**Background**

Crews who inspect power lines, bridges and plant need a folding quadcopter inspection drone with a steadied camera, which one person can carry to site and open by hand. The maker supplies drone components and now wants a complete aircraft for its own lines. It machines, presses, casts and moulds metals, plastics and rubber, lays up composites and assembles electronics. Its trade suppliers cover motors, optics, cells, bearings, tubes, forgings, extrusions and fasteners.

**Goals**

- Hover for 43 minutes with the camera, on about 700 W.
- Total thrust at least twice the weight.
- At most 8 kg ready to fly.
- Spent energy is replaced in the field without restarting the electronics, and a battery fault must not bring the aircraft down.
- The camera looks all round, and from straight down to 25° above the horizon. It comes off by hand. Its mount carries up to 0.93 kg.
- Position is good to centimetres, and heading holds beside steelwork.
- Obstacles are sensed on all six sides.

**Constraints**

- 20,000 a year.
- Open, without propellers: at most 850 × 750 × 450 mm. Folded: at most 500 mm wide over the arms, not counting blades. It folds without tools while it stands on its legs.
- It stands on a 20° slope. The camera clears flat ground by 25 mm at any angle.
- IP45 to IEC 60529, −20 to 50 °C, outdoor use.
- Supply of 46.2 V nominal, to suit existing chargers.
- The optics are fixed: a zoom camera 38 × 38 × 68 mm, a wide camera 18 × 26 × 18 mm and a rangefinder 18 × 26 × 48 mm, 188 g together.
- The structure and covers, without electronics, motors, batteries or optics, cost at most €220 per aircraft, tooling included.

# The design

**What 43 minutes asks of the rotors**

I design for 7 kg: 69 N, or 17 N a rotor.

1. **Propellers of 533 mm.** Ideal hover power is 17.1^1.5 / √(2 × 1.225 × 0.223) = 96 W a rotor, 383 W in all. If 57% of battery power reaches the air and the electronics take 30 W, the total is 700 W, and 43 minutes use 502 Wh. Propellers of 400 mm would need about 925 W and last 33 minutes. Larger ones need longer arms: the rear rotors stand 555 mm apart, so their tips already pass at 22 mm.

2. **Rotors under the arms.** This leaves the tops of the pods free for antennas with an open sky. Rotors above would sweep over them. The price is that the front discs enter a wide upward view.

3. **Direct-drive outrunners, 130 KV.** If 70% of shaft power reaches the air, a rotor at 2,900 rpm needs 96 W / 0.7 / 304 rad/s = 0.45 N m, against 0.7 rated. At 4,500 rpm it gives 41 N for 1.1 N m, against 1.3 peak. Pitching at 2 rad/s adds up to 2 N m of gyroscopic moment. Over bearings 11 mm apart that is 180 N each, which 688 bearings carry. The controller lies in the motor's cast base, which takes its heat through two pads.

4. **Blades on 8 mm posts.** A 31 g blade centred at 118 mm pulls 0.031 × 0.118 × 471² = 810 N. A strap joins the ends of both posts, so the two pulls cancel in hub and strap.

**Arms that fold beside a standing aircraft**

5. **Fold sideways, 118°.** Arms that fold downward would reach 321 mm below hinges that stand 245 to 252 mm high, so the aircraft couldn't fold on its legs. Sideways, they lie along the body. The front hinges lean 10°, so the front arms pass under the rear ones.

6. **A pin, a split cone and a screwed sleeve.** Removable arms would put power connectors in the rain. Here the wires stay whole. Peak thrust bends the hinge by 41 N × 0.288 m = 11.8 N m. The 6 × 18 mm web beside the pin, less its draft and the wires' bore, has a section modulus of about 280 mm³, so it sees about 42 MPa before corners raise it. The sleeve draws root and fitting together on a 3.8° cone and takes out the play. It opens in 7.5 turns.

7. **Carbon tubes, 22 × 1 mm.** Thrust gives 9.7 N m / 331 mm³ = 29 MPa at the fitting. A key in each fitting, and a screw through the tube's wall at the pod, set the rotors upright.

**One box under two batteries**

8. **A moulded frame closed by its belly cover.** Both are 30% glass-filled nylon (PA6-GF30), joined at twelve screws into a closed section. Hand-laid carbon would be lighter, but half an hour of lay-up at €40 an hour is €20 a shell, a tenth of the whole allowance. Upper hull and top cover are polycarbonate.

9. **Two 274 Wh packs.** One large pack can't be changed under power. Hover takes 15 A, and either pack carries 22 A alone. Ideal diodes keep a full pack from charging an empty one. The packs sit 44 mm aft, against the camera ahead.

10. **One bar knob locks both packs.** Turned upright, it frees one pack while its lobe holds the other.

**Keeping 48 Hz out of the picture**

11. **Three driven axes, 0.08 N m each.** The tilt motor's own weight, if nothing balanced it, loads roll by 0.052 × 9.81 × 0.038 = 0.02 N m. Pan turns about 0.002 kg m²; reaching 120°/s in 0.1 s takes 0.04 N m. A yoke holds the head on both sides. A slip ring serves pan, and the wires pass through the hollow roll and tilt shafts.

12. **Four hollow silicone dampers.** I aim at 13 Hz. The rotors' 48 Hz then passes at 1 / ((48/13)² − 1) = 8%. Two wire tethers back them up.

13. **A bayonet coupling.** The ring turns 60°, and opens only while a button is pressed.

**Standing, seeing and staying dry**

14. **Splayed legs.** The skids are 325 mm apart. With the mass centre some 260 mm up, the aircraft tips forward at about 28° and sideways at 32°. The legs unscrew by hand.

15. **Two satellite antennas, 573 mm apart, on the rear pods.** A 5 mm error between them turns the heading by 0.5°. A compass alone would fail beside steel. Six stereo bars watch the six sides.

16. **Foam seams, squeezed from 2 to 1.35 mm.** The fan's duct is sealed from the boards and drains through the tray. The harness passes grommets at both ends of each arm.

**How the pieces are made**

- *Die-cast A380:* roots, fittings, motor bases, bells, hubs, leg sockets and most of the gimbal. Four motor bases milled from solid, at 20 minutes and €45 an hour, would cost €60. Casting asks for draft and even walls; only bearing seats, mating faces, threads and fits are cut afterwards.
- *Injection-moulded:* frame, covers, pack cases, sleeves, collars and blades. Screw bosses are cored, and slides form most side openings.
- *Rubber-moulded:* skid pads, port covers and dampers.
- *Blanked or die-cut:* backing plates, straps, damper plate, gaskets and thermal pads.
- *Turned:* motor shafts and the tilt pivot.
- *Coiled:* the lock's detent spring.
- *Assembled as electronics:* the circuit boards.
- *Bought:* tubes, motor parts, bearings, cells, optics, sensor bars, radio, slip ring and fasteners.

**Order of assembly and service**

1. Build each arm: bearings, stator, bell, controller with its soldered harness, tube, sleeve, fitting.
2. Bolt roots and leg sockets to the frame, add the spine and pin the arms on.
3. Fit the upper hull, the boards under the deck, the main board and the pod covers.
4. Close the top cover, then the belly with its bracket and dampers.
5. Pull the damper tails through the gimbal's plate and crimp the tethers.
6. Add legs, propellers, packs and the lock knob.

For service, six screws open the top and twelve the belly. Each propeller comes off with two screws.

**Check against the brief**

- *43 minutes on 700 W:* calculated as 43 minutes from 92% of 548 Wh; to be tested in flight.
- *Thrust twice the weight:* calculated as 2.4; to be tested.
- *8 kg:* met, 6.98 kg.
- *Battery change:* met, one pack at a time.
- *Battery fault:* to be tested. Either pack carries the hover alone, but in flight the diodes are bridged so that the rotors can brake into the packs, and they must open again fast enough.
- *Camera range:* missed. The travel is enough, but struts and skids cross the view to the sides and rear. Before release the buyer must say whether it is enough that the aircraft turns its nose to the subject; if not, the legs need a new layout, because these skids can't swing up out of the view without striking the propellers. Pan turns 320° each way, and tilt runs from −122° to +32° between its stops.
- *Removal by hand:* met.
- *0.93 kg mount:* to be tested.
- *Position and heading:* to be tested.
- *Six-sided sensing:* met in layout.
- *Open size:* met, about 750 × 670 × 409 mm.
- *Folded width:* met, about 420 mm over the pods.
- *Folding without tools, on its legs:* met.
- *20° slope:* met, about 28°.
- *Camera clearance:* met, about 27 mm at the worst roll and tilt: the axes cross 92 mm up, the head reaches at most 63 mm from there, and the dampers sag 1.5 mm.
- *IP45 and temperature:* missed as drawn. The pods' 3 mm drains, the bells' vents, the 2.4 mm louvres and the gaps of about 1.3 mm between pods and turning bells let in the 1 mm wire that IP4X keeps out. Before release the openings need finer screens, and the gaps must become narrower than the wire; then water jets, cooling and temperature are to be tested.
- *46.2 V:* met.
- *€220:* not costed. It decides casting over milling and moulding over lay-up, but pieces and tooling still have to be added up at 20,000 a year.

One weak spot I don't accept: the hinge knuckle's corners could triple its 42 MPa, close to A380's fatigue limit, and an arm that breaks there drops the aircraft. Before release the web must become thicker and its corners rounder, and the new knuckle must pass a fatigue test. This hinge has hardly any room for that: the wires run close under the web, the fork's back stands about 2 mm from it when the arm is folded, and its corners lie within 2 mm of the root's ears. So fork, ears and split cone have to be laid out anew together. The model doesn't have these changes yet: it still has the thinner web with its sharper corners, and the legs in their present layout.

Weak spots that stay open:

- The motors may swing in twist at about 20 Hz, an estimate still to be tested. If that upsets the flight control, tubes or hinges must become stiffer.
- Looking 25° up, the wide camera sees blades on both sides. I have to ask the buyer whether that will do; if not, the front rotors must go above their arms, and the antennas there elsewhere.
- Nothing in the model holds the arms folded yet. A strap or a fitted carrying case must be added.

One I accept:

- Each leg collar takes six turns.

design.py (build123d, millimetres) builds the pieces and their assembly, and ends with product, the parts list, where each made piece names the folder of its shop programs. Its other words: bodies: what moves as one, the first standing still; joins: how the copies of a body hold; joints: a tree, each at 0 in the pose drawn; stops: copies that meet at the end of a range; followers: pushed along until they touch; springs: their two ends; order: each copy with the way it comes from, and how far; show: about six seconds of the product at work; limbs: a latch, tab or flap that bends as part of its piece; yearly: how many are made in a year; spec: the ratings, loads, sizes and flows of such a product; drives: what moves each axis; tools: tool points with their payload; balances: it walks, flies, swims or balances; harnesses: wires and cables with their ends, holds and runs, cut to length. Part 1 of 4:

FILE: design.py
"""Folding inspection quadcopter with two batteries and a three-axis camera gimbal. It flies toward +y."""

import functools
import math

from build123d import *


X, Y, Z = Vector(1, 0, 0), Vector(0, 1, 0), Vector(0, 0, 1)
ADD, CUT, KEEP = Mode.ADD, Mode.SUBTRACT, Mode.INTERSECT
SIDES = (1, -1)

# General
WALL = 2  # moulded covers
DRAFT = 1  # mouldings
CAST_DRAFT, CORE_DRAFT = 1.5, 2  # die castings, outside and inside
BOARD = 1.6
BEARING_PRESS = 0.01  # of bearing rings in and on light alloy
GASKET, GASKET_WIDTH, SEAM = 2, 3.2, 1.35  # closed-cell foam, squeezed by a third in each seam
PITCH = {2: 0.4, 2.5: 0.45, 3: 0.5, 4: 0.7, 26: 1.5, 28: 2}  # ISO 261 threads
SMALL_BOSS, LARGE_BOSS = (4.6, 1.75), (6, 2.3)  # outside and pilot, for 2.2 and 2.9 tapping screws

# Arms: x runs outward from the hinge, y toward the side that they fold to
FRONT_HINGE, FRONT_HEADING, FRONT_RISE, FRONT_TUBE = (89, 148, 245), 42.5, 2.5, 234
REAR_HINGE, REAR_HEADING, REAR_RISE, REAR_TUBE = (79, -146, 251.5), -44.5, 0.6, 224
FRONT_DIP = 10  # the front hinges lean, so that these arms stow under the rear ones
FOLD = 118
TUBE_D, TUBE_WALL, BOND = 22, 1, 0.2
ROOT_LENGTH, ROOT_FOOT, ROOT_NECK, ROOT_WALL = 50, (44, 30), (30.4, 30.4), 2.2
NECK_X = -12
PIN_D, PIN_HOLE, PIN_LENGTH, PIN_Y = 5, 4.97, 35, 10.5
EAR_R, KNUCKLE_R, KNUCKLE_HALF, FORK_HALF = 6, 6, 9, 9.65
BUSH_D, BUSH_FLANGE, BUSH_LENGTH = 6, (10, 0.5), 5
SCARF_FROM, SCARF_TO, SCARF_D, SCARF_END_D = 7, 22, 30.4, 28.4  # root and fitting each form half of this cone
TUBE_START, FITTING_END = 24, 52
SLEEVE_FROM, SLEEVE_THREAD_FROM, SLEEVE_TO, SLEEVE_D, SLEEVE_RIBS = 8.5, 29, 37, 34.4, 12
SLEEVE_THREAD, SLEEVE_TURNS, FITTING_THREAD_FROM = 28, 7.5, 26  # so many turns free the scarf
FOOT_SCREWS = [(u, v) for u in (15, -15) for v in (7.5, -7.5)]  # arm roots and leg sockets alike
SPIGOT_D, SPIGOT_HOLE, SPIGOT_LENGTH = 6, 6.2, 2.7  # they locate the foot and end short of the backing plate, so the screws always clamp the wall
TUBE_KEY, KEY_PLAY = (3, 4), 0.1  # width and length of the keys that clock each bonded tube by a notch in its end
BACKING, BACKING_THICK, GROMMET_HOLE, GROMMET_BORE = (38, 23), 1.5, 10, 7

# Motor pods: the origin lies where the tube's axis meets the motor's
POD_D, POD_RIM, POD_FLOOR, POD_UNDER = 66, -14, -21.5, -24
SOCKET_MOUTH, SOCKET_BLOCK, SOCKET_FLOOR, SOCKET_INNER, SOCKET_D = -58, -36, -30, -28.5, 27.4
SOCKET_RIB = (14, 7, 16)  # length, width and top
TUBE_PIN_X = -46
POD_SCREWS = [(0, 28), (0, -28)]
HOOD_R, MAST_X, MAST_TOP = 15.6, 22, 72
RTK_X, RTK_NECK, RTK_FOOT, RTK_TOP, RTK_D, RTK_TOP_D = 13, 27, 26, 57, 45, 37
RTK_AERIAL, RADIO_AERIAL, RTK_LEAD_X = (28, 24), (9, 24), -4.4
STATOR_D, STATOR_BORE, STATOR_STACK, STATOR_TOP, SLOTS, POLES = 60, 22, 9, -27.5, 24, 28
RING_BORE, RING_FROM, RING_TO, AIR_GAP = 63.6, -39.5, -25, 0.35
BELL_UNDER, BELL_BOSS, BELL_VENTS = -42, -44, 6
MOTOR_BEARING, BEARING_LEVELS = (8, 10.6, 16, 5), (-38, -27)  # 688: bore, inner ring, outside, width
SHAFT_TOP, SHAFT_HEAD = -21.4, (12, 1.5)
ESC_D, ESC_FLAT, ESC_LEVEL = 59, -26, -20
ESC_SCREWS = [(u, v) for u in (17.5, -17.5) for v in (18.5, -18.5)]
PAD_THICK, PAD_POCKET, ESC_PAD, ESC_PADS = 2, 0.2, (26, 12), [(0, 17), (0, -17)]  # heat-conducting pads
PHASE_X, PHASE_PITCH, ESC_SUPPLY_X, ESC_SUPPLY_PITCH = 19, 4.8, -12, 6  # solder holes
LEADS_R, LEADS_ANGLE, LEADS_D, POD_GROMMET_Z = 25.5, 30, 5.6, -3  # the ways of the motor's leads and of the arm's harness
POD_DRAIN_D, POD_DRAINS = 3, [(-24.5, 0), (ESC_SUPPLY_X - 3.5, 0), (PHASE_X, 0)]  # at the floor's low side and in both pockets
ARM_LIGHT_D, ARM_LIGHT_ANGLE, ARM_LIGHT_LEVEL = 3, -24, -17.4  # the light pipe of the heading and status lamps

# Propellers
PROP_D, PROP_PITCH, PIVOT_R = 533, 254, 20
HUB_THICK, HUB_SCREW_R, STRAP_THICK, SHIM = 6, 11, 2, 0.5
BLADE_BOSS, BLADE_ROOT = 18, 5.5
POST_D, POST_WASHER, WAVE_HEIGHT = 8, (8.2, 14), 0.8  # the blades turn on posts of the hub
BLADE_LEVEL = BELL_BOSS - HUB_THICK - SHIM - BLADE_ROOT / 2
BLADE_SWING = (-135, 119)  # backward and forward until the blade meets hub or strap
# from the pivot, ahead of and behind the pitch axis, thickness, steepest angle
BLADE_ROWS = [(3, 6, 6, 5, 0), (14, 7.5, 8.5, 4.8, 5), (30, 12, 18, 4.4, 17), (52, 17, 30, 4.2, 23), (78, 18, 33, 4, 22), (112, 16, 30, 3.4, 22),
              (150, 13, 25, 2.8, 22), (188, 10, 20, 2.3, 22), (222, 6, 15, 1.8, 22), (PROP_D / 2 - PIVOT_R, 0, 10, 1.3, 22)]

# Core frame and belly
DECK, DECK_WALL, FRAME_WALL, PAD_HALF = 268, 2.5, 3, 24.5
WAIST, WAIST_FROM, WAIST_TO = 52, -78, 68
RIM_LEVEL, RIM_SLOPE = 230, 3
KEEL, TERRACE, TERRACE_Y = 214, 227, -76
KEEL_HALF = [(18, -116), (39, -92), (36, -78), (36, 68), (39, 84), (31, 94)]
BULKHEADS, POST_X, POST_SPIGOT, RIB = (-44, 4), 44.5, 2.5, 1.8  # ribs of frame and belly close a ring on each side of the legs
BELLY_SCREWS = [(s * x, y) for x, y in (*((POST_X, y) for y in BULKHEADS), (POST_X, 59), (46.5, -84), (11, -120.5), (18, 124.5)) for s in SIDES]
BELLY_LAMPS, BELLY_BEACON, BELLY_GROMMET, RUNNERS = [(21, -101), (-21, -101)], (0, -102), (0, 72), (32, 104, -8)
KEEL_PANEL = (22, 48, 0, -20)  # a shallow field between the runners
BELLY_BAR_Y = -85  # the gimbal stays outside its view of 65 x 50 degrees
VENT_HOLE, VENT_PATCH, BELLY_VENT = 4, (10, 0.3), (0, 24)  # breathing membranes; the belly's is the barometers' static port
HATCH = (48, 38, 0, 82)  # the cables' way through the deck
UNDER_DECK = 259  # backs of the boards that hang under the deck
POWER_BOARD, POWER_Y, POWER_SCREWS = (68, 116), 24, [(u, v) for u in (30, -30) for v in (54, -54)]
ARM_SOCKETS = [(-24, 20), (24, 20), (24, -36), (-24, -36)]  # on the power board
RECEIVER_BOARD, RECEIVER_Y, RECEIVER_SCREWS = (58, 38), -77, [(u, v) for u in (25, -25) for v in (15, -15)]
RADIO, RADIO_Y, RADIO_EAR, RADIO_PORT = (54, 20, 5), -47, 30.5, (22, 5)

# Legs: measured down the strut from the middle of the socket's foot
LEG_Y, LEG_LEVEL, LEG_RAKE, LEG_SPLAY, LEG_OFFSET = -20, 250, 7.5, 22.5, 6
LEG_BARREL, LEG_THREAD, LEG_THREAD_FROM, LEG_MOUTH = 27, 26, 36, 45
PLUG_SQUARE, PLUG_DEPTH, PLUG_FLANGE, PLUG_FLANGE_D = 16, 25, 2.5, 24
STRUT_D, STRUT_LENGTH, SKID_D, SKID_LENGTH, SKID_PAD_D, SKID_PAD_LENGTH = 20, 202, 18, 366, 24, 20
PLUG_KEY = (3, 1.6)  # width and height; it points forward, so a leg fits either side but only one way round
TEE_HALF, TEE_REACH, COLLAR_D, COLLAR_RIBS = 21, 44, 31, 8
TEE_STUD, TEE_STUD_AT = (3.6, 9), 41

# Batteries, spine and lock
PACK_X, PACK_WIDTH, PACK_REAR, PACK_FRONT, PACK_UNDER, PACK_TOP, PACK_WALL = 33, 54, -125, 37, 272, 346, 1.6
TONGUE, TONGUE_SETBACK, GUIDE_OFFSET, GUIDE_FROM = (4, 2.8), 10, 3.15, -108
CELL, CELL_PITCH, CELLS = (49, 142, 5.6), 5.75, 12  # pouch cells, with room to swell
CONTACT_LEVEL, CONTACT_NOSE, CONTACT_EAR, CONTACT_EAR_Y, CONTACT_SEAT = 284, (24, 11), 16, 52, 277
BLADES_AT, CONTACT_SEAL = (-8, -4, 0, 4, 8), (4, 4.4)  # contact blades, and the foam round them
CONTACT_RECESS = 0.6  # the pack's contacts stay clear of the socket's face when its tongues meet their stops
SPINE_WIDTH, SPINE_FRONT, SPINE_SCREWS = 11, 38, (-98, -37, 22)
LOCK_LEVEL, KNOB, KNOB_LOBE = 307, (38, 10, 9), 12
STOP_R, STOP_WIDTH, STOP_HEIGHT, STOP_SPAN, DETENT_R, DETENT_BALL = 4.8, 2.8, 2, 60, 9.2, 3
KNOB_Y = PACK_REAR - 0.3

# Upper hull with the sensor tray, and its cover
TRAY, TRAY_RIM, CROWN, CROWN_SLOPE, PLATEAU = 350, 372, 392, 6.5, 404
HULL_HALF = [(57.5, PACK_FRONT + 2.8), (59, 96), (37, 112)]
TRAY_HALF = [(42, -120), (51, -109), (51, 26), (62, 37), (63.5, 107), (46, 128)]
CROWN_HALF = [(33, -112), (41, -103), (41, 26), (45, 40), (46, 92), (37, 102)]
PLATEAU_PLAN = (86, 42, 0, 73)
HULL_SCREWS = [(43, 68), (-43, 68), (31, 103), (-31, 103)]
COVER_SEAT, COVER_WASHER = TRAY_RIM - 6, (2.9, 5.8, 0.5)
COVER_SCREWS = [(s * x, y) for x, y in ((43, -100), (43, -6), (50.5, 109.5)) for s in SIDES]
BAR, BASELINE, BAR_LENS, BAR_EYES, BAR_LEVEL, SIDE_BAR_Y = (80, 13, 8), 67, 9, (3.8, 5), 362.5, -53
BAR_FACE_SCREW, BAR_FOOT_SCREW = 14, 23
TOP_BAR_Y, TOP_BEACON, TOP_LAMP, TOP_BUTTON, LAMP_D = 82, (0, 63), (-22, 63), (22, 63), 12
PILOT_LEVEL, PILOT_D, PORT_Y, PORT_LEVEL, PORT_WINDOW = 332, 15, 81, 321, (9, 14)
MAIN_BOARD, MAIN_LEVEL, MAIN_SCREWS = (58, 166), 358, [(u, v) for u in (25, -25) for v in (32, -24, -79)]
DUCT_Y, DUCT, DUCT_FLOOR, SINK, FINS, FIN_PITCH = 25, (92, 33), 366, (94, 50, 2.5), 6, 4.8
SINK_SCREWS = [(u, DUCT_Y + v) for u in (35, -35) for v in (21, -21)]
CHIP, CHIP_PAD, CHIP_POCKET, FAN, LOUVRES = (23, 2.5), 3, 1, (25, 10), 5
DUCT_WALL, DRAIN_D, DRAINS = 1.3, 3.4, [(s * 41.3, DUCT_Y) for s in SIDES]  # rain leaves the duct through the tray's floor
IMU_AT, IMU, IMU_PAD = (42, 85), (22, 22, 14), 3
COMPASS_AT, COMPASS, COMPASS_EAR = (0, 106, 389), (14, 12, 4), 10  # in the top of the nose, far from the packs' current

# Damped mount and gimbal: the origin lies where the pan and roll axes meet
GIMBAL = Pos(0, 116, 92)
TILT_Y = 14  # the tilt axis crosses the roll axis in the head's centre of mass
HEAD = GIMBAL * Pos(0, TILT_Y, 0)
BRACKET_SCREWS, BRACKET_THICK = [(u, v) for u in (22, -22) for v in (58, 84)], 3
DAMPERS, DAMPER_NECK, DAMPER_EYE = [(u, v) for u in (50, -50) for v in (36, -36)], 10, 17
DAMPER_D, DAMPER_WALL, DAMPER_BORE, DAMPER_TAIL = 17.4, 1.1, 6.4, 7
TETHER_D, TETHER_SLACK = 1, 3
PLATE_LEVEL, PLATE_THICK, SOCKET_SCREW_R, CONTACT_D = 102, 2.5, 13.5, 16
LUGS, LUG_LEVEL, LUG_THICK, LUG_D, PLUG_D, PLUG_TOP = [(60, 48), (180, 34), (300, 34)], 91, 2.5, 46, 35, 97
COUPLING_D, COUPLING_SHOULDER, COUPLING_TURN, PEG_R, PEG_ANGLE = 51, 99.5, 60, 22, 120
LATCH_THICK, LATCH_ARM, LATCH_BITE, LATCH_SWING = 2.5, (24, 2.4), 1.1, 4
GIMBAL_MOTOR, GIMBAL_BORE, GIMBAL_SCREW_R, GIMBAL_SCREW_ANGLES = (35, 14), 7, 7.5, (60, 180, 300)
ROTOR_PILOT = (8.5, 1.5)
ROLL_RANGE, TILT_RANGE, STOP_PIN, ROLL_STOP_R, TILT_STOP_R = (-90, 60), (-122, 32), (3, 20), 19.5, 15.5  # from stop to stop
SLIP_RING, CLIP = (6.5, 13), (3.8, 5.2)
TERMINAL, CAP_SCREWS, CAP_THICK = (11.5, 6), [(0, 14), (0, -14)], 1.2
BARREL_D, BARREL_DEPTH, SEAT_WALL, BEAM, BEAM_FRONT, KNEE = 40.4, 9, 2, 26, -73.5, (48, -76)
PAN_SEAT = Plane((0, 0, 72), x_dir=-Y, z_dir=Z)  # each stator's face; x points along the arm that carries it
ROLL_SEAT = Plane((0, -86.5, 0), x_dir=Z, z_dir=Y)
TILT_SEAT = Plane((45.5, TILT_Y, 0), x_dir=-Y, z_dir=-X)
PAN_CAP_SCREWS, ROLL_CAP_SCREWS = CAP_SCREWS + [(58, -7.5)], CAP_SCREWS + [(38, -7.5)]
YOKE_OUTER, YOKE_INNER, YOKE_HALF = [(35, -71), (54.2, -50), (54.2, TILT_Y - 8)], [(26, -59), (44.5, -41), (44.5, TILT_Y - 8)], 12
YOKE_SCREWS = [(40.5, -59.5), (-40.5, -59.5)]

# Camera head: the origin lies on the tilt axis
HEAD_HALF, HEAD_REAR, HEAD_JOINT, HEAD_FRONT, HEAD_WALL = [(23, -42), (31, -34), (31, 26), (23, 34)], -49, -35, 39, 1.6
HEAD_SCREWS = [(s * 23.3, v) for s in SIDES for v in (26.3, -34.3)]
HEAD_PAD, HEAD_SPOT, TILT_BEARING, TILT_BEARING_X = 31.5, 29.4, (12, 14.9, 21, 5), -35  # 6801
# centre, body, length, lens and screws of the zoom camera, the wide camera and the rangefinder
ZOOM = ((0, 10), (38, 38), 68, 33, [(15.5, 15.5), (-15.5, -15.5), (15.5, -15.5), (-15.5, 15.5)])
WIDE = ((-10.5, -24), (18, 26), 18, 12, [(0, 10), (0, -10)])
RANGEFINDER = ((10.5, -24), (18, 26), 48, 13, [(0, 10), (0, -10)])
CAMERA_BOARD, CAMERA_BOARD_Y, CAMERA_SCREWS = (42, 52), -33, [(15, 22), (-15, 22), (0, -5)]
ZOOM_SEAL, SMALL_SEAL, SEAL_CORD, SEAL_GROOVE = 34.5, 14, 1, (1.35, 0.75)  # O-rings round the lenses
HEAD_WASHER, HEAD_VENT = (2.5, 4.8, 0.5), (0, -20)
HEAD_HEEL = 6.5  # the back's lower edge is bevelled, and passes under the pan arm at any roll and tilt


# ---------------------------------------------------------------- sketches and features

def tan(degrees):
    return math.tan(math.radians(degrees))


def polar(r, degrees):
    return r * math.cos(math.radians(degrees)), r * math.sin(math.radians(degrees))


def level(z):
    return Plane.XY.offset(z)


def station(x):
    return Plane.YZ.offset(x)


def across(y):
    """The upright plane at y, with x and z as its axes; it faces aft."""
    return Plane.XZ.offset(-y)


def oblong(w, h, u=0, v=0):
    return [(u + w / 2, v - h / 2), (u + w / 2, v + h / 2), (u - w / 2, v + h / 2), (u - w / 2, v - h / 2)]


def mirrored(half):
    return list(half) + [(-u, v) for u, v in reversed(half) if u]


def inset(points, by):
    """An anticlockwise polygon with its sides moved inward, all alike or each by its own amount."""
    amounts, sides = by if isinstance(by, list) else [by] * len(points), []
    for (u0, v0), (u1, v1), amount in zip(points, points[1:] + points[:1], amounts):
        length = math.hypot(u1 - u0, v1 - v0)
        a, b = (v0 - v1) / length, (u1 - u0) / length
        sides.append((a, b, a * u0 + b * v0 + amount))
    return [((c * e - b * f) / (a * e - b * d), (a * f - c * d) / (a * e - b * d)) for (a, b, c), (d, e, f) in zip(sides[-1:] + sides, sides)]


def outline(plane, points, radius=0):
    face = Face(Wire.make_polygon([(u, v, 0) for u, v in points]))
    return plane * (face.fillet_2d(radius, face.vertices()) if radius else face)


def keyhole(plane, d, width, length):
    """A circle with a bar that runs out along the plane's x."""
    u, v = math.sqrt(d * d - width * width) / 2, width / 2
    corners = [(u, -v), (length, -v), (length, v), (u, v)]
    return plane * Face(Wire([Edge.make_three_point_arc((u, v), (-d / 2, 0), (u, -v)), *map(Edge.make_line, corners, corners[1:])]))


def arch(plane, r, foot):
    """A round top on two legs that spread down to foot."""
    u, v = polar(r, CORE_DRAFT)
    spread = u + (v - foot) * tan(CORE_DRAFT)
    corners = [(-u, v), (-spread, foot), (spread, foot), (u, v)]
    return plane * Face(Wire([Edge.make_three_point_arc((u, v), (0, r), (-u, v)), *map(Edge.make_line, corners, corners[1:])]))


def blend(*sections, mode=ADD):
    loft(sections, ruled=True, mode=mode)


def prism(plane, points, height, draft=0, radius=0, mode=ADD):
    """Extrudes a polygon, which narrows by its draft."""
    lean = abs(height) * tan(draft)
    if draft:
        blend(outline(plane, points, radius), outline(plane.offset(height), inset(points, lean), radius and max(radius - lean, 0.3)), mode=mode)
    else:
        extrude(outline(plane, points, radius), height, dir=plane.z_dir, mode=mode)


def turned(profile, at=(0, 0, 0), way=Z, mode=ADD):
    """Revolves (radius, height) corners about the axis through at."""
    axis = Plane(at, z_dir=way)
    revolve(outline(Plane(at, x_dir=axis.x_dir, z_dir=-axis.y_dir), profile), Axis(at, way), mode=mode)


def sector(profile, middle, span, mode=ADD, on=Plane.XY):
    """Revolves (radius, height) corners through part of a turn about a plane's z."""
    start = heading(on, polar(1, middle - span / 2))
    revolve(outline(Plane(on.origin, x_dir=start, z_dir=start.cross(on.z_dir)), profile), Axis(on.origin, on.z_dir), span, mode=mode)


def boss(at, way, d, height, draft=0, mode=ADD):
    """A round boss at one place, or at each of a list."""
    foot = (Align.CENTER, Align.CENTER, Align.MIN)
    with Locations(*(Plane(spot, z_dir=way) for spot in (at if isinstance(at, list) else [at]))):
        if draft:
            Cone(d / 2, d / 2 - height * tan(draft), height, align=foot, mode=mode)
        else:
            Cylinder(d / 2, height, align=foot, mode=mode)


def spots(plan, z):
    return [(x, y, z) for x, y in plan]


def bore(at, way, d, depth, draft=0):
    boss(at, way, d, depth, draft, CUT)


def screw_boss(at, way, size, height, depth=None):
    """A boss for a tapping screw, from its free end back to the wall that it stands on."""
    boss(at, way, size[0], height, -0.6)
    bore(at, way, size[1], depth or height - 0.5, 0.5)


def hole(at, way, d, depth, **finish):
    """A hole that is drilled after casting; tap_depth makes d a thread, ream a fit."""
    return dict(at=Vector(at), along=Vector(way), d=d, depth=depth, **finish)


def drill(holes):
    for h in holes:
        bore(h["at"], h["along"], h["d"], h.get("tap_depth", h["depth"]))
        if "tap_depth" in h:
            bore(h["at"], h["along"], h["d"] - PITCH[h["d"]], h["depth"])


def point(place, x=0, y=0, z=0):
    return (Location(place) * Pos(x, y, z)).position


def heading(place, way):
    return point(place, *way) - point(place)


def facing(at, way):
    return Location(Plane(at, z_dir=way))


# ---------------------------------------------------------------- skeleton

class Arm:
    """One arm's hinge, pod and rotor. spin: 1 turns anticlockwise from above; phase: where its first blade points."""

    def __init__(self, name, side, front, spin, phase):
        (x, y, z), bearing, rise, tube = (FRONT_HINGE, FRONT_HEADING, FRONT_RISE, FRONT_TUBE) if front else (REAR_HINGE, REAR_HEADING, REAR_RISE, REAR_TUBE)
        bearing, dip = bearing if side > 0 else 180 - bearing, FRONT_DIP * front
        self.name, self.side, self.front, self.spin, self.rise, self.phase = name, side, front, spin, rise, phase - bearing
        self.length = TUBE_START + tube - SOCKET_FLOOR
        self.axis = Pos(side * x, y, z) * Rot(0, 0, bearing) * Rot(0, -rise, 0)
        self.hinge = self.axis * Rot(-dip if front == (side < 0) else 180 + dip, 0, 0)
        self.foot = self.hinge * Pos(-ROOT_LENGTH, 0, 0)
        self.pod = self.axis * Pos(self.length, 0, 0)
        self.rotor = self.pod * Rot(0, 0, self.phase)

    def pad(self):
        """The two ends of this arm's pad on the frame, at the deck."""
        up = (DECK - point(self.foot).Z) / math.cos(math.radians(self.rise))
        return [tuple(point(self.axis, -ROOT_LENGTH, v, up))[:2] for v in (-PAD_HALF, PAD_HALF)]


ARMS = [Arm("front right", 1, True, 1, 114), Arm("front left", -1, True, -1, 66), Arm("rear left", -1, False, 1, 89), Arm("rear right", 1, False, -1, -30)]
FRONT_ARMS, REAR_ARMS = ARMS[:2], ARMS[2:]

LEGS = [Pos(s * (WAIST + (DECK - LEG_LEVEL) * tan(DRAFT)), LEG_Y, LEG_LEVEL) * Rot(0, 0, 90 - 90 * s) * Rot(0, -DRAFT, 0) * Rot(-s * LEG_RAKE, 0, 0) for s in SIDES]
STRUT = Pos(LEG_OFFSET, 0, 0) * Rot(0, 180 - LEG_SPLAY, 0)  # z runs down the strut
STRUT_WAYS = [heading(leg * STRUT, Z) for leg in LEGS]
PLUG_TWIST = -math.degrees(math.atan2(*(heading(LEGS[0] * STRUT, way).Y for way in (X, Y))))  # turns the plug's key into the plane of strut and skid
LEG_LENGTH = (SKID_PAD_D / 2 - point(LEGS[0] * STRUT).Z) / STRUT_WAYS[0].Z
TEES = [Location(Plane(point(leg * STRUT, z=LEG_LENGTH), x_dir=Y, z_dir=way.cross(Y))) for leg, way in zip(LEGS, STRUT_WAYS)]
TEE_BRANCH = Vector(polar(1, (-STRUT_WAYS[0]).get_angle(Y)))
FEET = [arm.foot for arm in ARMS] + LEGS

RIM = Plane((0, 0, RIM_LEVEL), x_dir=X, z_dir=(0, tan(RIM_SLOPE), 1))
CROWN_PLANE = Plane((0, 0, CROWN), x_dir=X, z_dir=(0, -tan(CROWN_SLOPE), 1))
FRAME_PLAN = mirrored(ARMS[3].pad() + [(WAIST, WAIST_FROM), (WAIST, WAIST_TO)] + ARMS[0].pad())
TRAY_PLAN, HULL_PLAN, HEAD_PLAN = mirrored(TRAY_HALF), mirrored(HULL_HALF), mirrored(HEAD_HALF)

# Sensor bars look along their z: aft, to both sides and ahead from the tray, then up and down
BAR_BACK = WALL + SEAM
TRAY_BAR_BACK = BAR_BACK + (TRAY_RIM - BAR_LEVEL) * tan(DRAFT)
TRAY_BARS = [Plane(at, x_dir=Z.cross(way), z_dir=way) for at, way in (
    ((0, TRAY_HALF[0][1] + TRAY_BAR_BACK, BAR_LEVEL), -Y), ((TRAY_HALF[1][0] - TRAY_BAR_BACK, SIDE_BAR_Y, BAR_LEVEL), X),
    ((TRAY_BAR_BACK - TRAY_HALF[1][0], SIDE_BAR_Y, BAR_LEVEL), -X), ((0, TRAY_HALF[-1][1] - TRAY_BAR_BACK, BAR_LEVEL), Y))]
TOP_BAR = Plane((0, TOP_BAR_Y, PLATEAU - BAR_BACK), x_dir=X, z_dir=Z)
BELLY_BAR = Plane((0, BELLY_BAR_Y, TERRACE + BAR_BACK), x_dir=X, z_dir=-Z)


def on_hull(foot, way, z):
    """The plane of the hull's leaning wall at height z, above a point of its foot."""
    way = way.normalized()
    return Plane(Vector(*foot, z) + way * (z - DECK) * tan(DRAFT), x_dir=Z.cross(way), z_dir=way - Z * tan(DRAFT))


FLARE = (HULL_HALF[1][0] - HULL_HALF[0][0]) / (HULL_HALF[1][1] - HULL_HALF[0][1])
PILOT = on_hull((0, HULL_HALF[2][1]), Y, PILOT_LEVEL)
PORTS = [on_hull((s * (HULL_HALF[0][0] + FLARE * (PORT_Y - HULL_HALF[0][1])), PORT_Y), Vector(s, -FLARE), PORT_LEVEL) for s in SIDES]
LOCK = Plane((0, KNOB_Y, LOCK_LEVEL), x_dir=X, z_dir=-Y)
POWER = Plane((0, POWER_Y, UNDER_DECK), x_dir=-X, z_dir=-Z)
RECEIVER = Plane((0, RECEIVER_Y, UNDER_DECK), x_dir=-X, z_dir=-Z)
TRANSCEIVER = Plane((0, RADIO_Y, UNDER_DECK), x_dir=-X, z_dir=-Z)
MAIN = level(MAIN_LEVEL)
COMPASS_SEAT = Plane(COMPASS_AT, x_dir=X, z_dir=-Z)
RADIO_SCREWS, COMPASS_SCREWS = ([(s * ear, 0) for s in SIDES] for ear in (RADIO_EAR, COMPASS_EAR))


# ---------------------------------------------------------------- arms

def root_section(x, width, height, corner):
    lean = (width / 2 - corner) * tan(CAST_DRAFT)
    top = [(width / 2, height / 2 - corner), (width / 2 - corner, height / 2 - lean), (0, height / 2)]
    return outline(station(x), mirrored([(u, -v) for u, v in reversed(top)] + top))


def foot_holes(x, depth):
    return [hole((x - SPIGOT_LENGTH, u, v), X, 3, depth + 1.5, tap_depth=depth) for u, v in FOOT_SCREWS]


ROOT_HOLES = foot_holes(-ROOT_LENGTH, 7.5) + [hole((0, PIN_Y, 15.5), -Z, PIN_HOLE, 34, ream=True)]
FORK_X, ROOM_END = -6.5, -9.5  # the back of the root's fork, and the end of the hollow behind it


@functools.cache
def root_room():
    with BuildPart() as room:
        blend(root_section(-ROOT_LENGTH, *(size - 2 * ROOT_WALL for size in ROOT_FOOT), 4), root_section(ROOM_END, 25, 23, 5))
    return room.part


@functools.cache
def arm_root_casting():
    with BuildPart() as root:
        blend(root_section(-ROOT_LENGTH, *ROOT_FOOT, 5), root_section(NECK_X, *ROOT_NECK, 6), root_section(EAR_R, *ROOT_NECK, 8))
        boss([(-ROOT_LENGTH, u, v) for u, v in FOOT_SCREWS], -X, SPIGOT_D, SPIGOT_LENGTH, 3)
        # the ears, and the tongue that the sleeve grips
        ear = [(NECK_X, 2), (EAR_R, 2), (EAR_R, PIN_Y + EAR_R), (NECK_X + 1, PIN_Y + EAR_R)]
        with BuildPart():
            prism(level(-15), ear, 30, radius=4)
            prism(across(0), oblong(60, ROOT_NECK[1] - 0.6), -20, CAST_DRAFT, mode=KEEP)
        with BuildPart():
            turned([(0, 0), (SCARF_D / 2 - 1, 0), (SCARF_D / 2, SCARF_FROM), (SCARF_END_D / 2, SCARF_TO), (0, SCARF_TO)], way=X)
            prism(level(-20), [(0, 0), (0, -20), (SCARF_TO - 1, -20), (SCARF_TO, 0)], 40, mode=KEEP)
        prism(level(-20), [(EAR_R, 0), (EAR_R + 2, 0), (EAR_R + 2, 20), (EAR_R - 20 * tan(CAST_DRAFT), 20)], 40, mode=CUT)
        with BuildPart(mode=CUT):
            add(root_room())
            for u, v in FOOT_SCREWS:  # a rib in each corner takes a screw
                prism(station(-ROOT_LENGTH), oblong(16, 16, u + math.copysign(4.7, u), v + math.copysign(4.7, v)), ROOT_LENGTH + ROOM_END, -DRAFT, 3, CUT)
        # the fork, which runs on as the cable's trough
        fork = [(-11, -4), (-6, 0.2 - FORK_HALF), (20, -FORK_HALF - 0.3), (20, FORK_HALF + 0.3), (-6, FORK_HALF - 0.2), (-11, 4)]
        with BuildPart(mode=CUT):
            prism(station(FORK_X - 1), fork, 40, radius=3)
            prism(level(-20), [(FORK_X + 0.6, -15), (40, -15), (40, 20), (FORK_X - 0.8, 20)], 40, mode=KEEP)
        bore((ROOM_END - 1, -1, 0), X, 14, 6, CORE_DRAFT)
        # the folded arm clears the ears by a notch, and its cone stops in a seat on the fork's back
        folded = Plane((0, PIN_Y, -20), x_dir=polar(1, FOLD), z_dir=Z)
        prism(folded, [(SCARF_FROM + 0.28, -10), (40, -10), (40, 3), (SCARF_FROM + 0.28, 3)], 40, mode=CUT)
        turned([(0, SCARF_FROM - 0.2), (SCARF_D / 2, SCARF_FROM - 0.2), (SCARF_END_D / 2, SCARF_TO), (0, SCARF_TO)], point(folded, 0, -PIN_Y, 20), folded.x_dir, CUT)
    return root.part


def machined(casting, holes):
    with BuildPart() as piece:
        add(casting)
        drill(holes)
    return piece.part


def make_arm_root():
    return machined(arm_root_casting(), ROOT_HOLES)


FITTING_HOLES = [hole((0, PIN_Y, KNUCKLE_HALF), -Z, BUSH_D, 2 * KNUCKLE_HALF + 3, ream=True)]
SOCKET_DRAFT = 0.6  # of bonded sockets
GATE_FLAT = KNUCKLE_R - 0.3


@functools.cache
def tube_fitting_casting():
    with BuildPart() as fitting:
        turned([(0, SCARF_FROM), (SCARF_D / 2, SCARF_FROM), (SCARF_END_D / 2, SCARF_TO), (SCARF_END_D / 2 - 0.1, TUBE_START), (SLEEVE_THREAD / 2, TUBE_START + 0.5),
                (SLEEVE_THREAD / 2, FITTING_END - 1), (SLEEVE_THREAD / 2 - 1, FITTING_END), (0, FITTING_END)], way=X)
        prism(level(-20), [(0, 0), (0, -20), (SCARF_TO + 1, -20), (SCARF_TO + 0.3, 0)], 40, mode=CUT)
        prism(across(20), [(SCARF_FROM, 0), (SCARF_FROM + 0.6, 20), (0, 20), (0, -20), (SCARF_FROM + 0.6, -20)], 40, mode=CUT)
        bore((TUBE_START, 0, 0), X, TUBE_D + BOND, FITTING_END - TUBE_START, -SOCKET_DRAFT)
        prism(station(TUBE_START), oblong(3, TUBE_KEY[0], TUBE_D / 2 + 0.1), TUBE_KEY[1], CAST_DRAFT)
        bore((TUBE_START, 0, 0), -X, 19, TUBE_START, CORE_DRAFT)
        for s in SIDES:
            boss((0, PIN_Y, 0), Z * s, 2 * KNUCKLE_R, KNUCKLE_HALF, CAST_DRAFT)
            prism(level(0), [(0, PIN_Y - 4.5), (SCARF_FROM + 1.2, PIN_Y - 4.5), (SCARF_FROM + 1.2, PIN_Y + 1.5), (0, PIN_Y + 1.5)], s * KNUCKLE_HALF, CAST_DRAFT)
            bore((0, PIN_Y, 0), Z * s, BUSH_D - 1.6, KNUCKLE_HALF, -CORE_DRAFT)
            prism(level(0), oblong(2, 8, -GATE_FLAT - 1, PIN_Y), s * KNUCKLE_HALF, -DRAFT, mode=CUT)
    return fitting.part


def make_tube_fitting():
    return machined(tube_fitting_casting(), FITTING_HOLES)


def grip_ribs(d, start, length, count):
    for k in range(count):
        boss((*polar(d / 2 - 0.7, 360 * (k + 0.5) / count), start), Z, 3, length, DRAFT)


def lock_sleeve_moulding():
    """Screwed inward, its cone draws the two halves of the scarf together."""
    cone = lambda z: (SCARF_D - (SCARF_D - SCARF_END_D) * (z - SCARF_FROM) / (SCARF_TO - SCARF_FROM)) / 2
    with BuildPart() as sleeve:
        turned([(0, SLEEVE_FROM), (SLEEVE_D / 2 + 0.9, SLEEVE_FROM), (SLEEVE_D / 2 + 0.85, SLEEVE_FROM + 2.5), (SLEEVE_D / 2, SLEEVE_FROM + 3.5),
                (SLEEVE_D / 2 - 0.4, SLEEVE_TO - 4), (SLEEVE_D / 2 - 1.8, SLEEVE_TO), (0, SLEEVE_TO)])
        grip_ribs(SLEEVE_D, SLEEVE_FROM + 1, 22, SLEEVE_RIBS)
        turned([(0, SLEEVE_FROM), (cone(SLEEVE_FROM) + 0.5, SLEEVE_FROM), (cone(SLEEVE_FROM + 0.8), SLEEVE_FROM + 0.8), (cone(SCARF_TO - 2), SCARF_TO - 2),
                (cone(SCARF_TO - 2) - 0.1, SLEEVE_THREAD_FROM), (SLEEVE_THREAD / 2 - 1.2, SLEEVE_THREAD_FROM), (SLEEVE_THREAD / 2 - 1.35, SLEEVE_TO), (0, SLEEVE_TO)], mode=CUT)
    return sleeve.part


def make_lock_sleeve():
    return machined(lock_sleeve_moulding(), [hole((0, 0, SLEEVE_TO), -Z, SLEEVE_THREAD, SLEEVE_TO)])


def ring(inside, outside, length):
    with BuildPart() as piece:
        with BuildSketch():
            Circle(outside / 2)
            Circle(inside / 2, mode=CUT)
        extrude(amount=length)
    return piece.part


def notch(end, d):
    """Cuts a key's notch into a tube's end, on the x of that plane."""
    prism(end, oblong(4, TUBE_KEY[0] + KEY_PLAY, d / 2), TUBE_KEY[1] + 0.5, mode=CUT)


def arm_tube(length, arms):
    """With a notch for the right arm's fitting and one for the left's, and the hole that clocks the pod."""
    with BuildPart() as tube:
        boss((0, 0, 0), X, TUBE_D, length)
        bore((0, 0, 0), X, TUBE_D - 2 * TUBE_WALL, length)
        bore((length + TUBE_PIN_X - SOCKET_FLOOR, 0, 0), -Z, 3.1, TUBE_D)
        for arm in arms:
            notch(Plane((0, 0, 0), x_dir=heading(arm.axis.inverse() * arm.hinge, Y), z_dir=X), TUBE_D)
    return tube.part


def make_backing_plate():
    with BuildPart() as plate:
        with BuildSketch():
            RectangleRounded(*BACKING, 4)
            Circle(GROMMET_HOLE / 2, mode=CUT)
            with Locations(*FOOT_SCREWS):
                Circle(1.7, mode=CUT)
        extrude(amount=BACKING_THICK)
    return plate.part


# ---------------------------------------------------------------- motor pods

TUBE_PIN_SEAT = -15
ARM_LIGHT = Plane((*polar(POD_D / 2, ARM_LIGHT_ANGLE), ARM_LIGHT_LEVEL), z_dir=polar(1, ARM_LIGHT_ANGLE))
BASE_HOLES = ([hole((x, y, ESC_LEVEL), -Z, 2.5, 7, tap_depth=5.5) for x, y in ESC_SCREWS] + [hole((x, y, POD_RIM), -Z, 2.5, 7, tap_depth=5.5) for x, y in POD_SCREWS]
              + [hole((TUBE_PIN_X, 0, TUBE_PIN_SEAT), Z, 3, 8, tap_depth=6), hole(ARM_LIGHT.origin, -ARM_LIGHT.z_dir, ARM_LIGHT_D + 0.1, 4.5)])
STATOR_SEAT = STATOR_BORE - 0.06  # room for the glue
BEARING_TOP, BEARING_MOUTH = BEARING_LEVELS[1] + MOTOR_BEARING[3], ESC_LEVEL - 0.4
BEARING_SHOULDER = (BEARING_LEVELS[0] + MOTOR_BEARING[3], BEARING_LEVELS[1])  # between the outer rings: thrust bears on it from below, the bell's weight from above


@functools.cache
def motor_base_casting():
    r, foot, (low, high) = POD_D / 2, BEARING_LEVELS[0], BEARING_SHOULDER
    with BuildPart() as base:
        turned([(7.55, BEARING_MOUTH), (7.3, high + 0.4), (6.55, high + 0.4), (6.8, low - 0.4), (7.3, low - 0.4), (7.5, foot),
                (STATOR_BORE / 2 + 0.4, foot), (STATOR_BORE / 2 + 0.7, STATOR_TOP - 0.3), (12.6, STATOR_TOP - 0.3), (12.8, POD_UNDER),
                (r - 2, POD_UNDER), (r - 0.5, POD_UNDER + 1.5), (r, POD_RIM), (r - 1.8, POD_RIM), (r - 2.4, POD_FLOOR + 0.8), (r - 3.2, POD_FLOOR), (10, POD_FLOOR), (9.6, BEARING_MOUTH)])
        # the tube's socket on its saddle
        with BuildPart():
            extrude(arch(station(SOCKET_BLOCK), SOCKET_D / 2, POD_RIM), 10, dir=X)
            prism(level(POD_RIM), [(SOCKET_INNER + 2, -14.2), (SOCKET_INNER + 2, 14.2), (-28.5, 14.2), (-31.6, 5), (-31.6, -5), (-28.5, -14.2)], POD_FLOOR - POD_RIM - 0.5, -DRAFT)
            prism(across(20), [(-40, -25), (SOCKET_INNER + 25 * tan(CORE_DRAFT), -25), (SOCKET_INNER - 15 * tan(CORE_DRAFT), 15), (-40, 15)], 40, mode=KEEP)
        boss((SOCKET_BLOCK, 0, 0), -X, SOCKET_D - 0.2, SOCKET_BLOCK - SOCKET_MOUTH, DRAFT)
        prism(level(TUBE_PIN_SEAT), [(SOCKET_BLOCK + 4.5, -3.8), (SOCKET_BLOCK + 4.5, 3.8), (TUBE_PIN_X - 3.5, 3.4), (TUBE_PIN_X - 3.5, -3.4)], 4, radius=1)
        prism(station(SOCKET_BLOCK), oblong(SOCKET_RIB[1], 4, 0, SOCKET_RIB[2] - 2), -SOCKET_RIB[0], CAST_DRAFT, 1.5)
        bore((SOCKET_FLOOR, 0, 0), -X, TUBE_D + BOND, SOCKET_FLOOR - SOCKET_MOUTH, -SOCKET_DRAFT)
        bore((SOCKET_FLOOR, 0, POD_GROMMET_Z), X, GROMMET_HOLE + 0.1, 4, 3)
        boss(spots(ESC_SCREWS, ESC_LEVEL), -Z, 5.6, 2, -5)
        for at in ESC_PADS:
            prism(level(POD_FLOOR), inset(oblong(*ESC_PAD, *at), -0.1), -PAD_POCKET, radius=2, mode=CUT)
        for pocket in ((4.6, 15, PHASE_X), (8.2, 11, ESC_SUPPLY_X - 1.8)):  # room under the soldered leads
            prism(level(POD_FLOOR), oblong(*pocket), -1, 5, 2, CUT)
        bore(spots(POD_DRAINS, POD_UNDER), Z, POD_DRAIN_D, POD_FLOOR - POD_UNDER, -3)
        for x, y in POD_SCREWS:
            prism(level(POD_RIM), oblong(5.6, 7, x, y + math.copysign(0.7, y)), POD_FLOOR - POD_RIM - 0.3, -CORE_DRAFT, 2)
        bore((*polar(LEADS_R, LEADS_ANGLE), POD_UNDER), Z, LEADS_D, POD_FLOOR - POD_UNDER, -3)
    return base.part


def make_motor_base():
    with BuildPart() as base:
        add(motor_base_casting())
        for floor, mouth, out in zip(BEARING_SHOULDER, (BEARING_LEVELS[0], BEARING_MOUTH), (-Z, Z)):
            bore((0, 0, floor), out, MOTOR_BEARING[2] - BEARING_PRESS, abs(mouth - floor))
            bore((0, 0, mouth), -out, MOTOR_BEARING[2] + 0.6, 0.5, 45)
        turned([(STATOR_SEAT / 2, -40), (15, -40), (15, STATOR_TOP), (STATOR_SEAT / 2, STATOR_TOP)], mode=CUT)
        drill(BASE_HOLES)
    return base.part


def make_stator_core():
    with BuildPart() as core:
        with BuildSketch(level(STATOR_TOP)):
            Circle(STATOR_D / 2)
            Circle(STATOR_D / 2 - 1.2, mode=CUT)
            with PolarLocations(STATOR_D / 2, SLOTS, 180 / SLOTS):
                Rectangle(4, 1.6, mode=CUT)
            with PolarLocations(24.5, SLOTS):
                Rectangle(9.4, 2.4)
            Circle(20.8)
            Circle(STATOR_BORE / 2, mode=CUT)
            with PolarLocations(15.5, 8, 22.5):
                Circle(2.6, mode=CUT)
        extrude(amount=-STATOR_STACK)
    return core.part


def make_stator_winding():
    with BuildPart() as winding:
        with Locations((0, 0, STATOR_TOP - STATOR_STACK / 2)), PolarLocations(24.7, SLOTS):
            Box(7.6, 5, STATOR_STACK + 3.6)
            Box(7.6, 2.4, STATOR_STACK, mode=CUT)
        turned([(18, STATOR_TOP), (21.4, STATOR_TOP), (21.4, STATOR_TOP + 1), (18, STATOR_TOP + 1)])  # the links between the coils
    return winding.part


def make_magnet_ring():
    with BuildPart() as rotor:
        turned([(RING_BORE / 2, RING_FROM), (POD_D / 2, RING_FROM), (POD_D / 2, RING_TO), (RING_BORE / 2, RING_TO)])
        with Locations((0, 0, STATOR_TOP - STATOR_STACK / 2)), PolarLocations(STATOR_D / 2 + AIR_GAP + 0.8, POLES):
            Box(1.6, 5.4, STATOR_STACK + 1)
    return rotor.part


BELL_HOLES = [hole((0, s * HUB_SCREW_R, BELL_BOSS), Z, 3, 8, tap_depth=6.5) for s in SIDES]
BELL_SPIGOT, BELL_SPIGOT_TOP, BELL_LAND = RING_BORE / 2 - 0.03, -37.5, 5.2


@functools.cache
def motor_bell_casting():
    r, top = POD_D / 2, BEARING_LEVELS[0]
    with BuildPart() as bell:
        turned([(3.4, BELL_BOSS), (15, BELL_BOSS), (17, BELL_UNDER), (r - 1.5, BELL_UNDER), (r - 0.05, BELL_UNDER + 1.2), (r, RING_FROM + 0.3), (BELL_SPIGOT + 0.4, RING_FROM + 0.3),
                (BELL_SPIGOT + 0.3, BELL_SPIGOT_TOP), (30.3, BELL_SPIGOT_TOP), (29.8, BELL_UNDER + 1.8), (16, BELL_UNDER + 1.8), (14.5, top - 1), (BELL_LAND + 0.1, top - 1),
                (BELL_LAND, top + 0.3), (3.7, top + 0.3)])
        for k in range(BELL_VENTS):
            vent = [polar(radius, 360 * k / BELL_VENTS + angle) for radius, angle in ((19.5, -17), (28, -20), (28.5, 0), (28, 20), (19.5, 17))]
            prism(level(BELL_UNDER), vent, 2, -3, 1.5, CUT)
    return bell.part


def make_motor_bell():
    with BuildPart() as bell:
        add(motor_bell_casting())
        turned([(BELL_SPIGOT, RING_FROM), (POD_D, RING_FROM), (POD_D, RING_TO), (BELL_SPIGOT, RING_TO)], mode=CUT)
        bore((0, 0, BEARING_LEVELS[0]), Z, 14, 1)
        bore((0, 0, BELL_BOSS), Z, MOTOR_BEARING[0], 8)
        drill(BELL_HOLES)
    return bell.part


SHAFT_PRESS, SHAFT_JOURNAL = 8.04, 7.99  # in the bell and in the bearings
SHAFT_HOLES = [hole((0, 0, SHAFT_TOP), -Z, 3, 8.5, tap_depth=6.5)]
SHAFT_PROFILE = [(SHAFT_JOURNAL / 2 - 0.4, SHAFT_TOP), (SHAFT_JOURNAL / 2, SHAFT_TOP - 0.4), (SHAFT_JOURNAL / 2, BEARING_LEVELS[0] - 0.2), (SHAFT_PRESS / 2, BEARING_LEVELS[0] - 0.6),
                 (SHAFT_PRESS / 2, BELL_BOSS), (SHAFT_HEAD[0] / 2, BELL_BOSS), (SHAFT_HEAD[0] / 2, BELL_BOSS - SHAFT_HEAD[1])]


def make_motor_shaft():
    with BuildPart() as shaft:
        turned([(0, SHAFT_TOP), *SHAFT_PROFILE, (0, SHAFT_PROFILE[-1][1])])
        drill(SHAFT_HOLES)
    return shaft.part


def make_speed_controller():
    with BuildPart() as board:
        with BuildSketch() as plan:
            Circle(ESC_D / 2)
            with Locations((ESC_FLAT - 10, 0)):
                Rectangle(20, ESC_D, mode=CUT)
            with Locations(*POD_SCREWS):
                Circle(4.4, mode=CUT)
            with PolarLocations(LEADS_R + 4, 1, LEADS_ANGLE):
                SlotCenterToCenter(8, LEADS_D, mode=CUT)
            with Locations(*ESC_SCREWS):
                Circle(1.35, mode=CUT)
            for x, pitch, count, d in ((PHASE_X, PHASE_PITCH, 3, 1.6), (ESC_SUPPLY_X, ESC_SUPPLY_PITCH, 2, 2.15)):
                with Locations((x, 0)), GridLocations(1, pitch, 1, count):
                    Circle(d / 2, mode=CUT)
            Circle(3.3, mode=CUT)
        extrude(amount=BOARD)
    return board.part


def make_controller_pad():
    """A heat-conducting sheet under the transistors."""
    return block(*ESC_PAD, PAD_THICK, 2)


def pod_form(front, wall):
    """The pod cover's skin, or with a wall the room under it."""
    r, foot = POD_D / 2 - wall, POD_RIM - bool(wall)
    with BuildPart() as form:
        turned([(0, foot), (r, foot), (r - 0.5, POD_RIM + 4 - wall / 3), (r - 7, -1 - wall / 2), (12, 7 - wall), (0, 7 - wall)])
        end = MAST_X - 6 if front else RTK_X
        extrude(arch(station(SOCKET_BLOCK + 2 - wall), HOOD_R - wall, foot), end - SOCKET_BLOCK - 2 + wall, dir=X)
        if front:
            oval = lambda z, x, radius: Face(Wire.make_circle(radius - wall, Plane((x, 0, z))))
            blend(oval(foot, end, 16.6), oval(16 - wall / 2, end, 15.9), oval(24 - wall / 2, MAST_X, 9.4), oval(MAST_TOP - 2 - wall / 2, MAST_X, 7.4), oval(MAST_TOP - wall, MAST_X, 6.4))
        else:
            turned([(0, foot), (16.6 - wall, foot), (15.9 - wall, 15 - wall / 2), (RTK_NECK / 2 + 0.2 - wall, 19 - wall / 2), (RTK_NECK / 2 - wall, RTK_FOOT + wall), (0, RTK_FOOT + wall)], (RTK_X, 0, 0))
    return form.part


POD_WALL = 1.7


def pod_cover(front):
    with BuildPart() as cover:
        add(pod_form(front, 0))
        with BuildPart(mode=CUT):
            add(pod_form(front, POD_WALL))
            for x, y in POD_SCREWS:
                boss((x, y, POD_RIM), Z, 8, 16, -DRAFT, CUT)
        prism(across(20), [(-40, -15), (SOCKET_BLOCK + 2, -15), (SOCKET_BLOCK + 3, 20), (-40, 20)], 40, mode=CUT)
        for x, y in POD_SCREWS:
            bore((x, y, POD_RIM + 1.6), Z, 5.2, 20, -DRAFT)
            bore((x, y, POD_RIM), Z, 2.9, 2)
    return cover.part


def make_front_pod_cover():
    return pod_cover(True)


def make_rear_pod_cover():
    return pod_cover(False)


RTK_FLOOR = RTK_FOOT + WALL

def make_rtk_dish():
    spigot = RTK_NECK / 2 - POD_WALL - 0.05
    with BuildPart() as dish:
        turned([(0, RTK_FOOT), (spigot - 1.4, RTK_FOOT), (spigot - 1.3, RTK_FOOT - 3), (spigot - 0.05, RTK_FOOT - 3), (spigot, RTK_FOOT), (RTK_D / 2 - 0.8, RTK_FOOT), (RTK_D / 2, RTK_FOOT + 0.8),
                (RTK_D / 2, RTK_FLOOR), (RTK_D / 2 - 1.7, RTK_FLOOR), (RTK_D / 2 - 2, RTK_FLOOR + 2.5), (RTK_D / 2 - 3.1, RTK_FLOOR + 2.5), (RTK_D / 2 - 3.2, RTK_FLOOR), (0, RTK_FLOOR)])
        bore((RTK_LEAD_X, 0, RTK_FOOT), Z, 11, WALL)
    return dish.part


def make_rtk_cap():
    with BuildPart() as cap:
        for wall, mode in ((0, ADD), (1.6, CUT)):
            with BuildPart(mode=mode) as form:
                turned([(0, RTK_FLOOR), (RTK_D / 2 - wall, RTK_FLOOR), (RTK_TOP_D / 2 - wall * 0.85, RTK_TOP - wall), (0, RTK_TOP - wall)])
                fillet(form.edges().sort_by(Axis.Z)[-1], 4 - wall)
    return cap.part


# ---------------------------------------------------------------- propellers

HUB_UNDER = BELL_BOSS - HUB_THICK
POST_END = HUB_UNDER - 2 * SHIM - BLADE_ROOT - WAVE_HEIGHT
HUB_HOLES = [hole((s * PIVOT_R, 0, POST_END), Z, 4, 9, tap_depth=7.5) for s in SIDES] + [hole((0, 0, BELL_BOSS), -Z, SHAFT_HEAD[0] + 0.05, HUB_THICK + 5, ream=True)]


@functools.cache
def propeller_hub_casting():
    with BuildPart() as hub:
        prism(level(BELL_BOSS), mirrored([(4.5, -15.5), (12, -7.5), (PIVOT_R + 7.2, -7.2), (PIVOT_R + 7.2, 7.2), (12, 7.5), (4.5, 15.5)]), -HUB_THICK, CORE_DRAFT, 5)
        boss([(s * PIVOT_R, 0, HUB_UNDER) for s in SIDES], -Z, POST_D, HUB_UNDER - POST_END, DRAFT)
        bore((0, 0, HUB_UNDER), Z, SHAFT_HEAD[0] - 0.6, HUB_THICK, 3)
        for s in SIDES:
            bore((0, s * HUB_SCREW_R, BELL_BOSS), -Z, 3.3, HUB_THICK, -3)
            bore((0, s * HUB_SCREW_R, BELL_BOSS - 3.2), -Z, 6, HUB_THICK, -3)
    return hub.part


def make_propeller_hub():
    return machined(propeller_hub_casting(), HUB_HOLES)


def make_hub_strap():
    """Ties the ends of both posts, so that the blades' pulls cancel in it."""
    with BuildPart() as strap:
        with BuildSketch():
            SlotCenterToCenter(2 * PIVOT_R, POST_WASHER[1])
            with GridLocations(2 * PIVOT_R, 1, 2, 1):
                Circle(2.1, mode=CUT)
            Circle(2.5, mode=CUT)
        extrude(amount=STRAP_THICK)
    return strap.part


def aerofoil(x, ahead, behind, thick, steepest, spin):
    slope, chord, edge = min(PROP_PITCH / (2 * math.pi * (x + PIVOT_R)), tan(steepest)), ahead + behind, 0.85

    def skin(s, side):
        y = ahead - s * chord
        half = (thick - edge / 2) * 1.3 * math.sqrt(s) * (1 - s) + edge / 2 * math.sqrt(s)
        return Vector(x, spin * y, y * slope + 0.1 * (chord - 12) * s * (1 - s) + side * half)

    steps = (0.02, 0.08, 0.2, 0.38, 0.6, 0.8, 1)
    points = [skin(s, 1) for s in reversed(steps)] + [skin(0, 0)] + [skin(s, -1) for s in steps]
    return Face(Wire([Edge.make_spline(points, parameters=list(range(len(points)))), Edge.make_line(points[-1], points[0])]))


def blade(spin):
    with BuildPart() as piece:
        loft([aerofoil(*row, spin) for row in BLADE_ROWS])
        boss((0, 0, -BLADE_ROOT / 2), Z, BLADE_BOSS, BLADE_ROOT)
        bore((0, 0, -BLADE_ROOT), Z, POST_WASHER[0], 2 * BLADE_ROOT)
    return piece.part


def make_ccw_blade():
    return blade(1)


def make_cw_blade():
    return blade(-1)


# ---------------------------------------------------------------- legs

LEG_HOLES = foot_holes(0, 9)


def keyed_square(mouth, depth, play=0):
    width, height = PLUG_KEY
    prism(mouth, oblong(PLUG_SQUARE + play, PLUG_SQUARE + play), -depth, CAST_DRAFT, 5)
    prism(mouth, oblong(width + 4 * play, 4 + 4 * play, 0, PLUG_SQUARE / 2 + height - 2), -depth, CAST_DRAFT)


@functools.cache
def leg_socket_room():
    with BuildPart() as room:
        keyed_square(Plane(STRUT * Rot(0, 0, PLUG_TWIST)).offset(LEG_MOUTH), PLUG_DEPTH + 1, 0.15)
        turned([(0, -2), (3, -2), (7, LEG_MOUTH - PLUG_DEPTH), (0, LEG_MOUTH - PLUG_DEPTH)], point(STRUT), heading(STRUT, Z))
    return room.part


@functools.cache
def leg_socket_casting():
    top, down = point(STRUT), heading(STRUT, Z)
    with BuildPart() as socket:
        turned([(0, -9), (4, -8), (8.5, 0), (LEG_BARREL / 2, 19), (LEG_BARREL / 2, LEG_THREAD_FROM - 3), (LEG_THREAD / 2, LEG_THREAD_FROM - 2.5),
                (LEG_THREAD / 2, LEG_MOUTH - 0.8), (LEG_THREAD / 2 - 0.8, LEG_MOUTH), (0, LEG_MOUTH)], top, down)
        split(bisect_by=Plane.YZ)
        for s in SIDES:
            blend(*(outline(across(s * y), oblong(6.2 - 2 * y * tan(CAST_DRAFT), height, 2.2)) for y, height in ((0, 25), (17, 24), (20, 19))))
        add(leg_socket_room(), mode=CUT)
        for _, v in FOOT_SCREWS[:2]:  # rails that the spigots are cut from
            for s in SIDES:
                prism(across(0), oblong(2 * SPIGOT_LENGTH + 1, SPIGOT_D + 1.6, 0, v), s * 18.6, CAST_DRAFT)
    return socket.part


def make_leg_socket():
    with BuildPart() as socket:
        add(leg_socket_casting())
        split(bisect_by=Plane.YZ)
        boss([(0, u, v) for u, v in FOOT_SCREWS], -X, SPIGOT_D, SPIGOT_LENGTH)
        drill(LEG_HOLES)
    return socket.part


def make_left_leg_socket():
    with BuildPart() as socket:
        mirror(make_leg_socket(), Plane.XZ)
    return socket.part


STRUT_START = LEG_MOUTH + PLUG_FLANGE
TEE_FLOOR = LEG_LENGTH - STRUT_START - STRUT_LENGTH


def make_strut_plug():
    with BuildPart() as plug:
        keyed_square(level(LEG_MOUTH), PLUG_DEPTH)
        boss((0, 0, LEG_MOUTH), Z, PLUG_FLANGE_D, PLUG_FLANGE)
        boss((0, 0, STRUT_START), Z, STRUT_D - 2 * TUBE_WALL - 0.1, 26, 0.55)
        prism(level(STRUT_START), oblong(TUBE_KEY[0], 2, 0, STRUT_D / 2 - 1.2), TUBE_KEY[1], DRAFT)
        bore((0, 0, STRUT_START + 26), -Z, 12, 26 + PLUG_FLANGE + PLUG_DEPTH, 1.2)
    return plug.part


def make_strut():
    with BuildPart() as strut:
        add(ring(STRUT_D - 2 * TUBE_WALL, STRUT_D, STRUT_LENGTH))
        for z, way in ((0, Z), (STRUT_LENGTH, -Z)):
            notch(Plane((0, 0, z), x_dir=Y, z_dir=way), STRUT_D)
    return strut.part


COLLAR_RELIEF = (LEG_THREAD + 0.4, 2.5)


def leg_collar_moulding():
    start = LEG_THREAD_FROM + 1
    with BuildPart() as collar:
        turned([(0, start), (COLLAR_D / 2 + 0.9, start), (COLLAR_D / 2 + 0.85, start + 2), (COLLAR_D / 2, start + 3), (COLLAR_D / 2 - 0.2, STRUT_START + 1), (13, STRUT_START + 3), (0, STRUT_START + 3)])
        grip_ribs(COLLAR_D, start + 1, 10, COLLAR_RIBS)
        bore((0, 0, start), Z, LEG_THREAD - PITCH[LEG_THREAD], STRUT_START - start, SOCKET_DRAFT)
        bore((0, 0, STRUT_START), Z, STRUT_D + 0.4, 3)
    return collar.part


def make_leg_collar():
    with BuildPart() as collar:
        add(leg_collar_moulding())
        bore((0, 0, STRUT_START), -Z, LEG_THREAD, STRUT_START - LEG_THREAD_FROM)
        bore((0, 0, STRUT_START), -Z, *COLLAR_RELIEF)
    return collar.part


TEE_CORE = [(0, -8.4), (3.4, -8.2), (6.4, -5.5), (8.3, -2), (8.7, 0), (8.9, TEE_FLOOR), (0, TEE_FLOOR)]
TEE_HOLES = [hole(X * TEE_HALF, -X, SKID_D + 0.1, 2 * TEE_HALF + 8)]
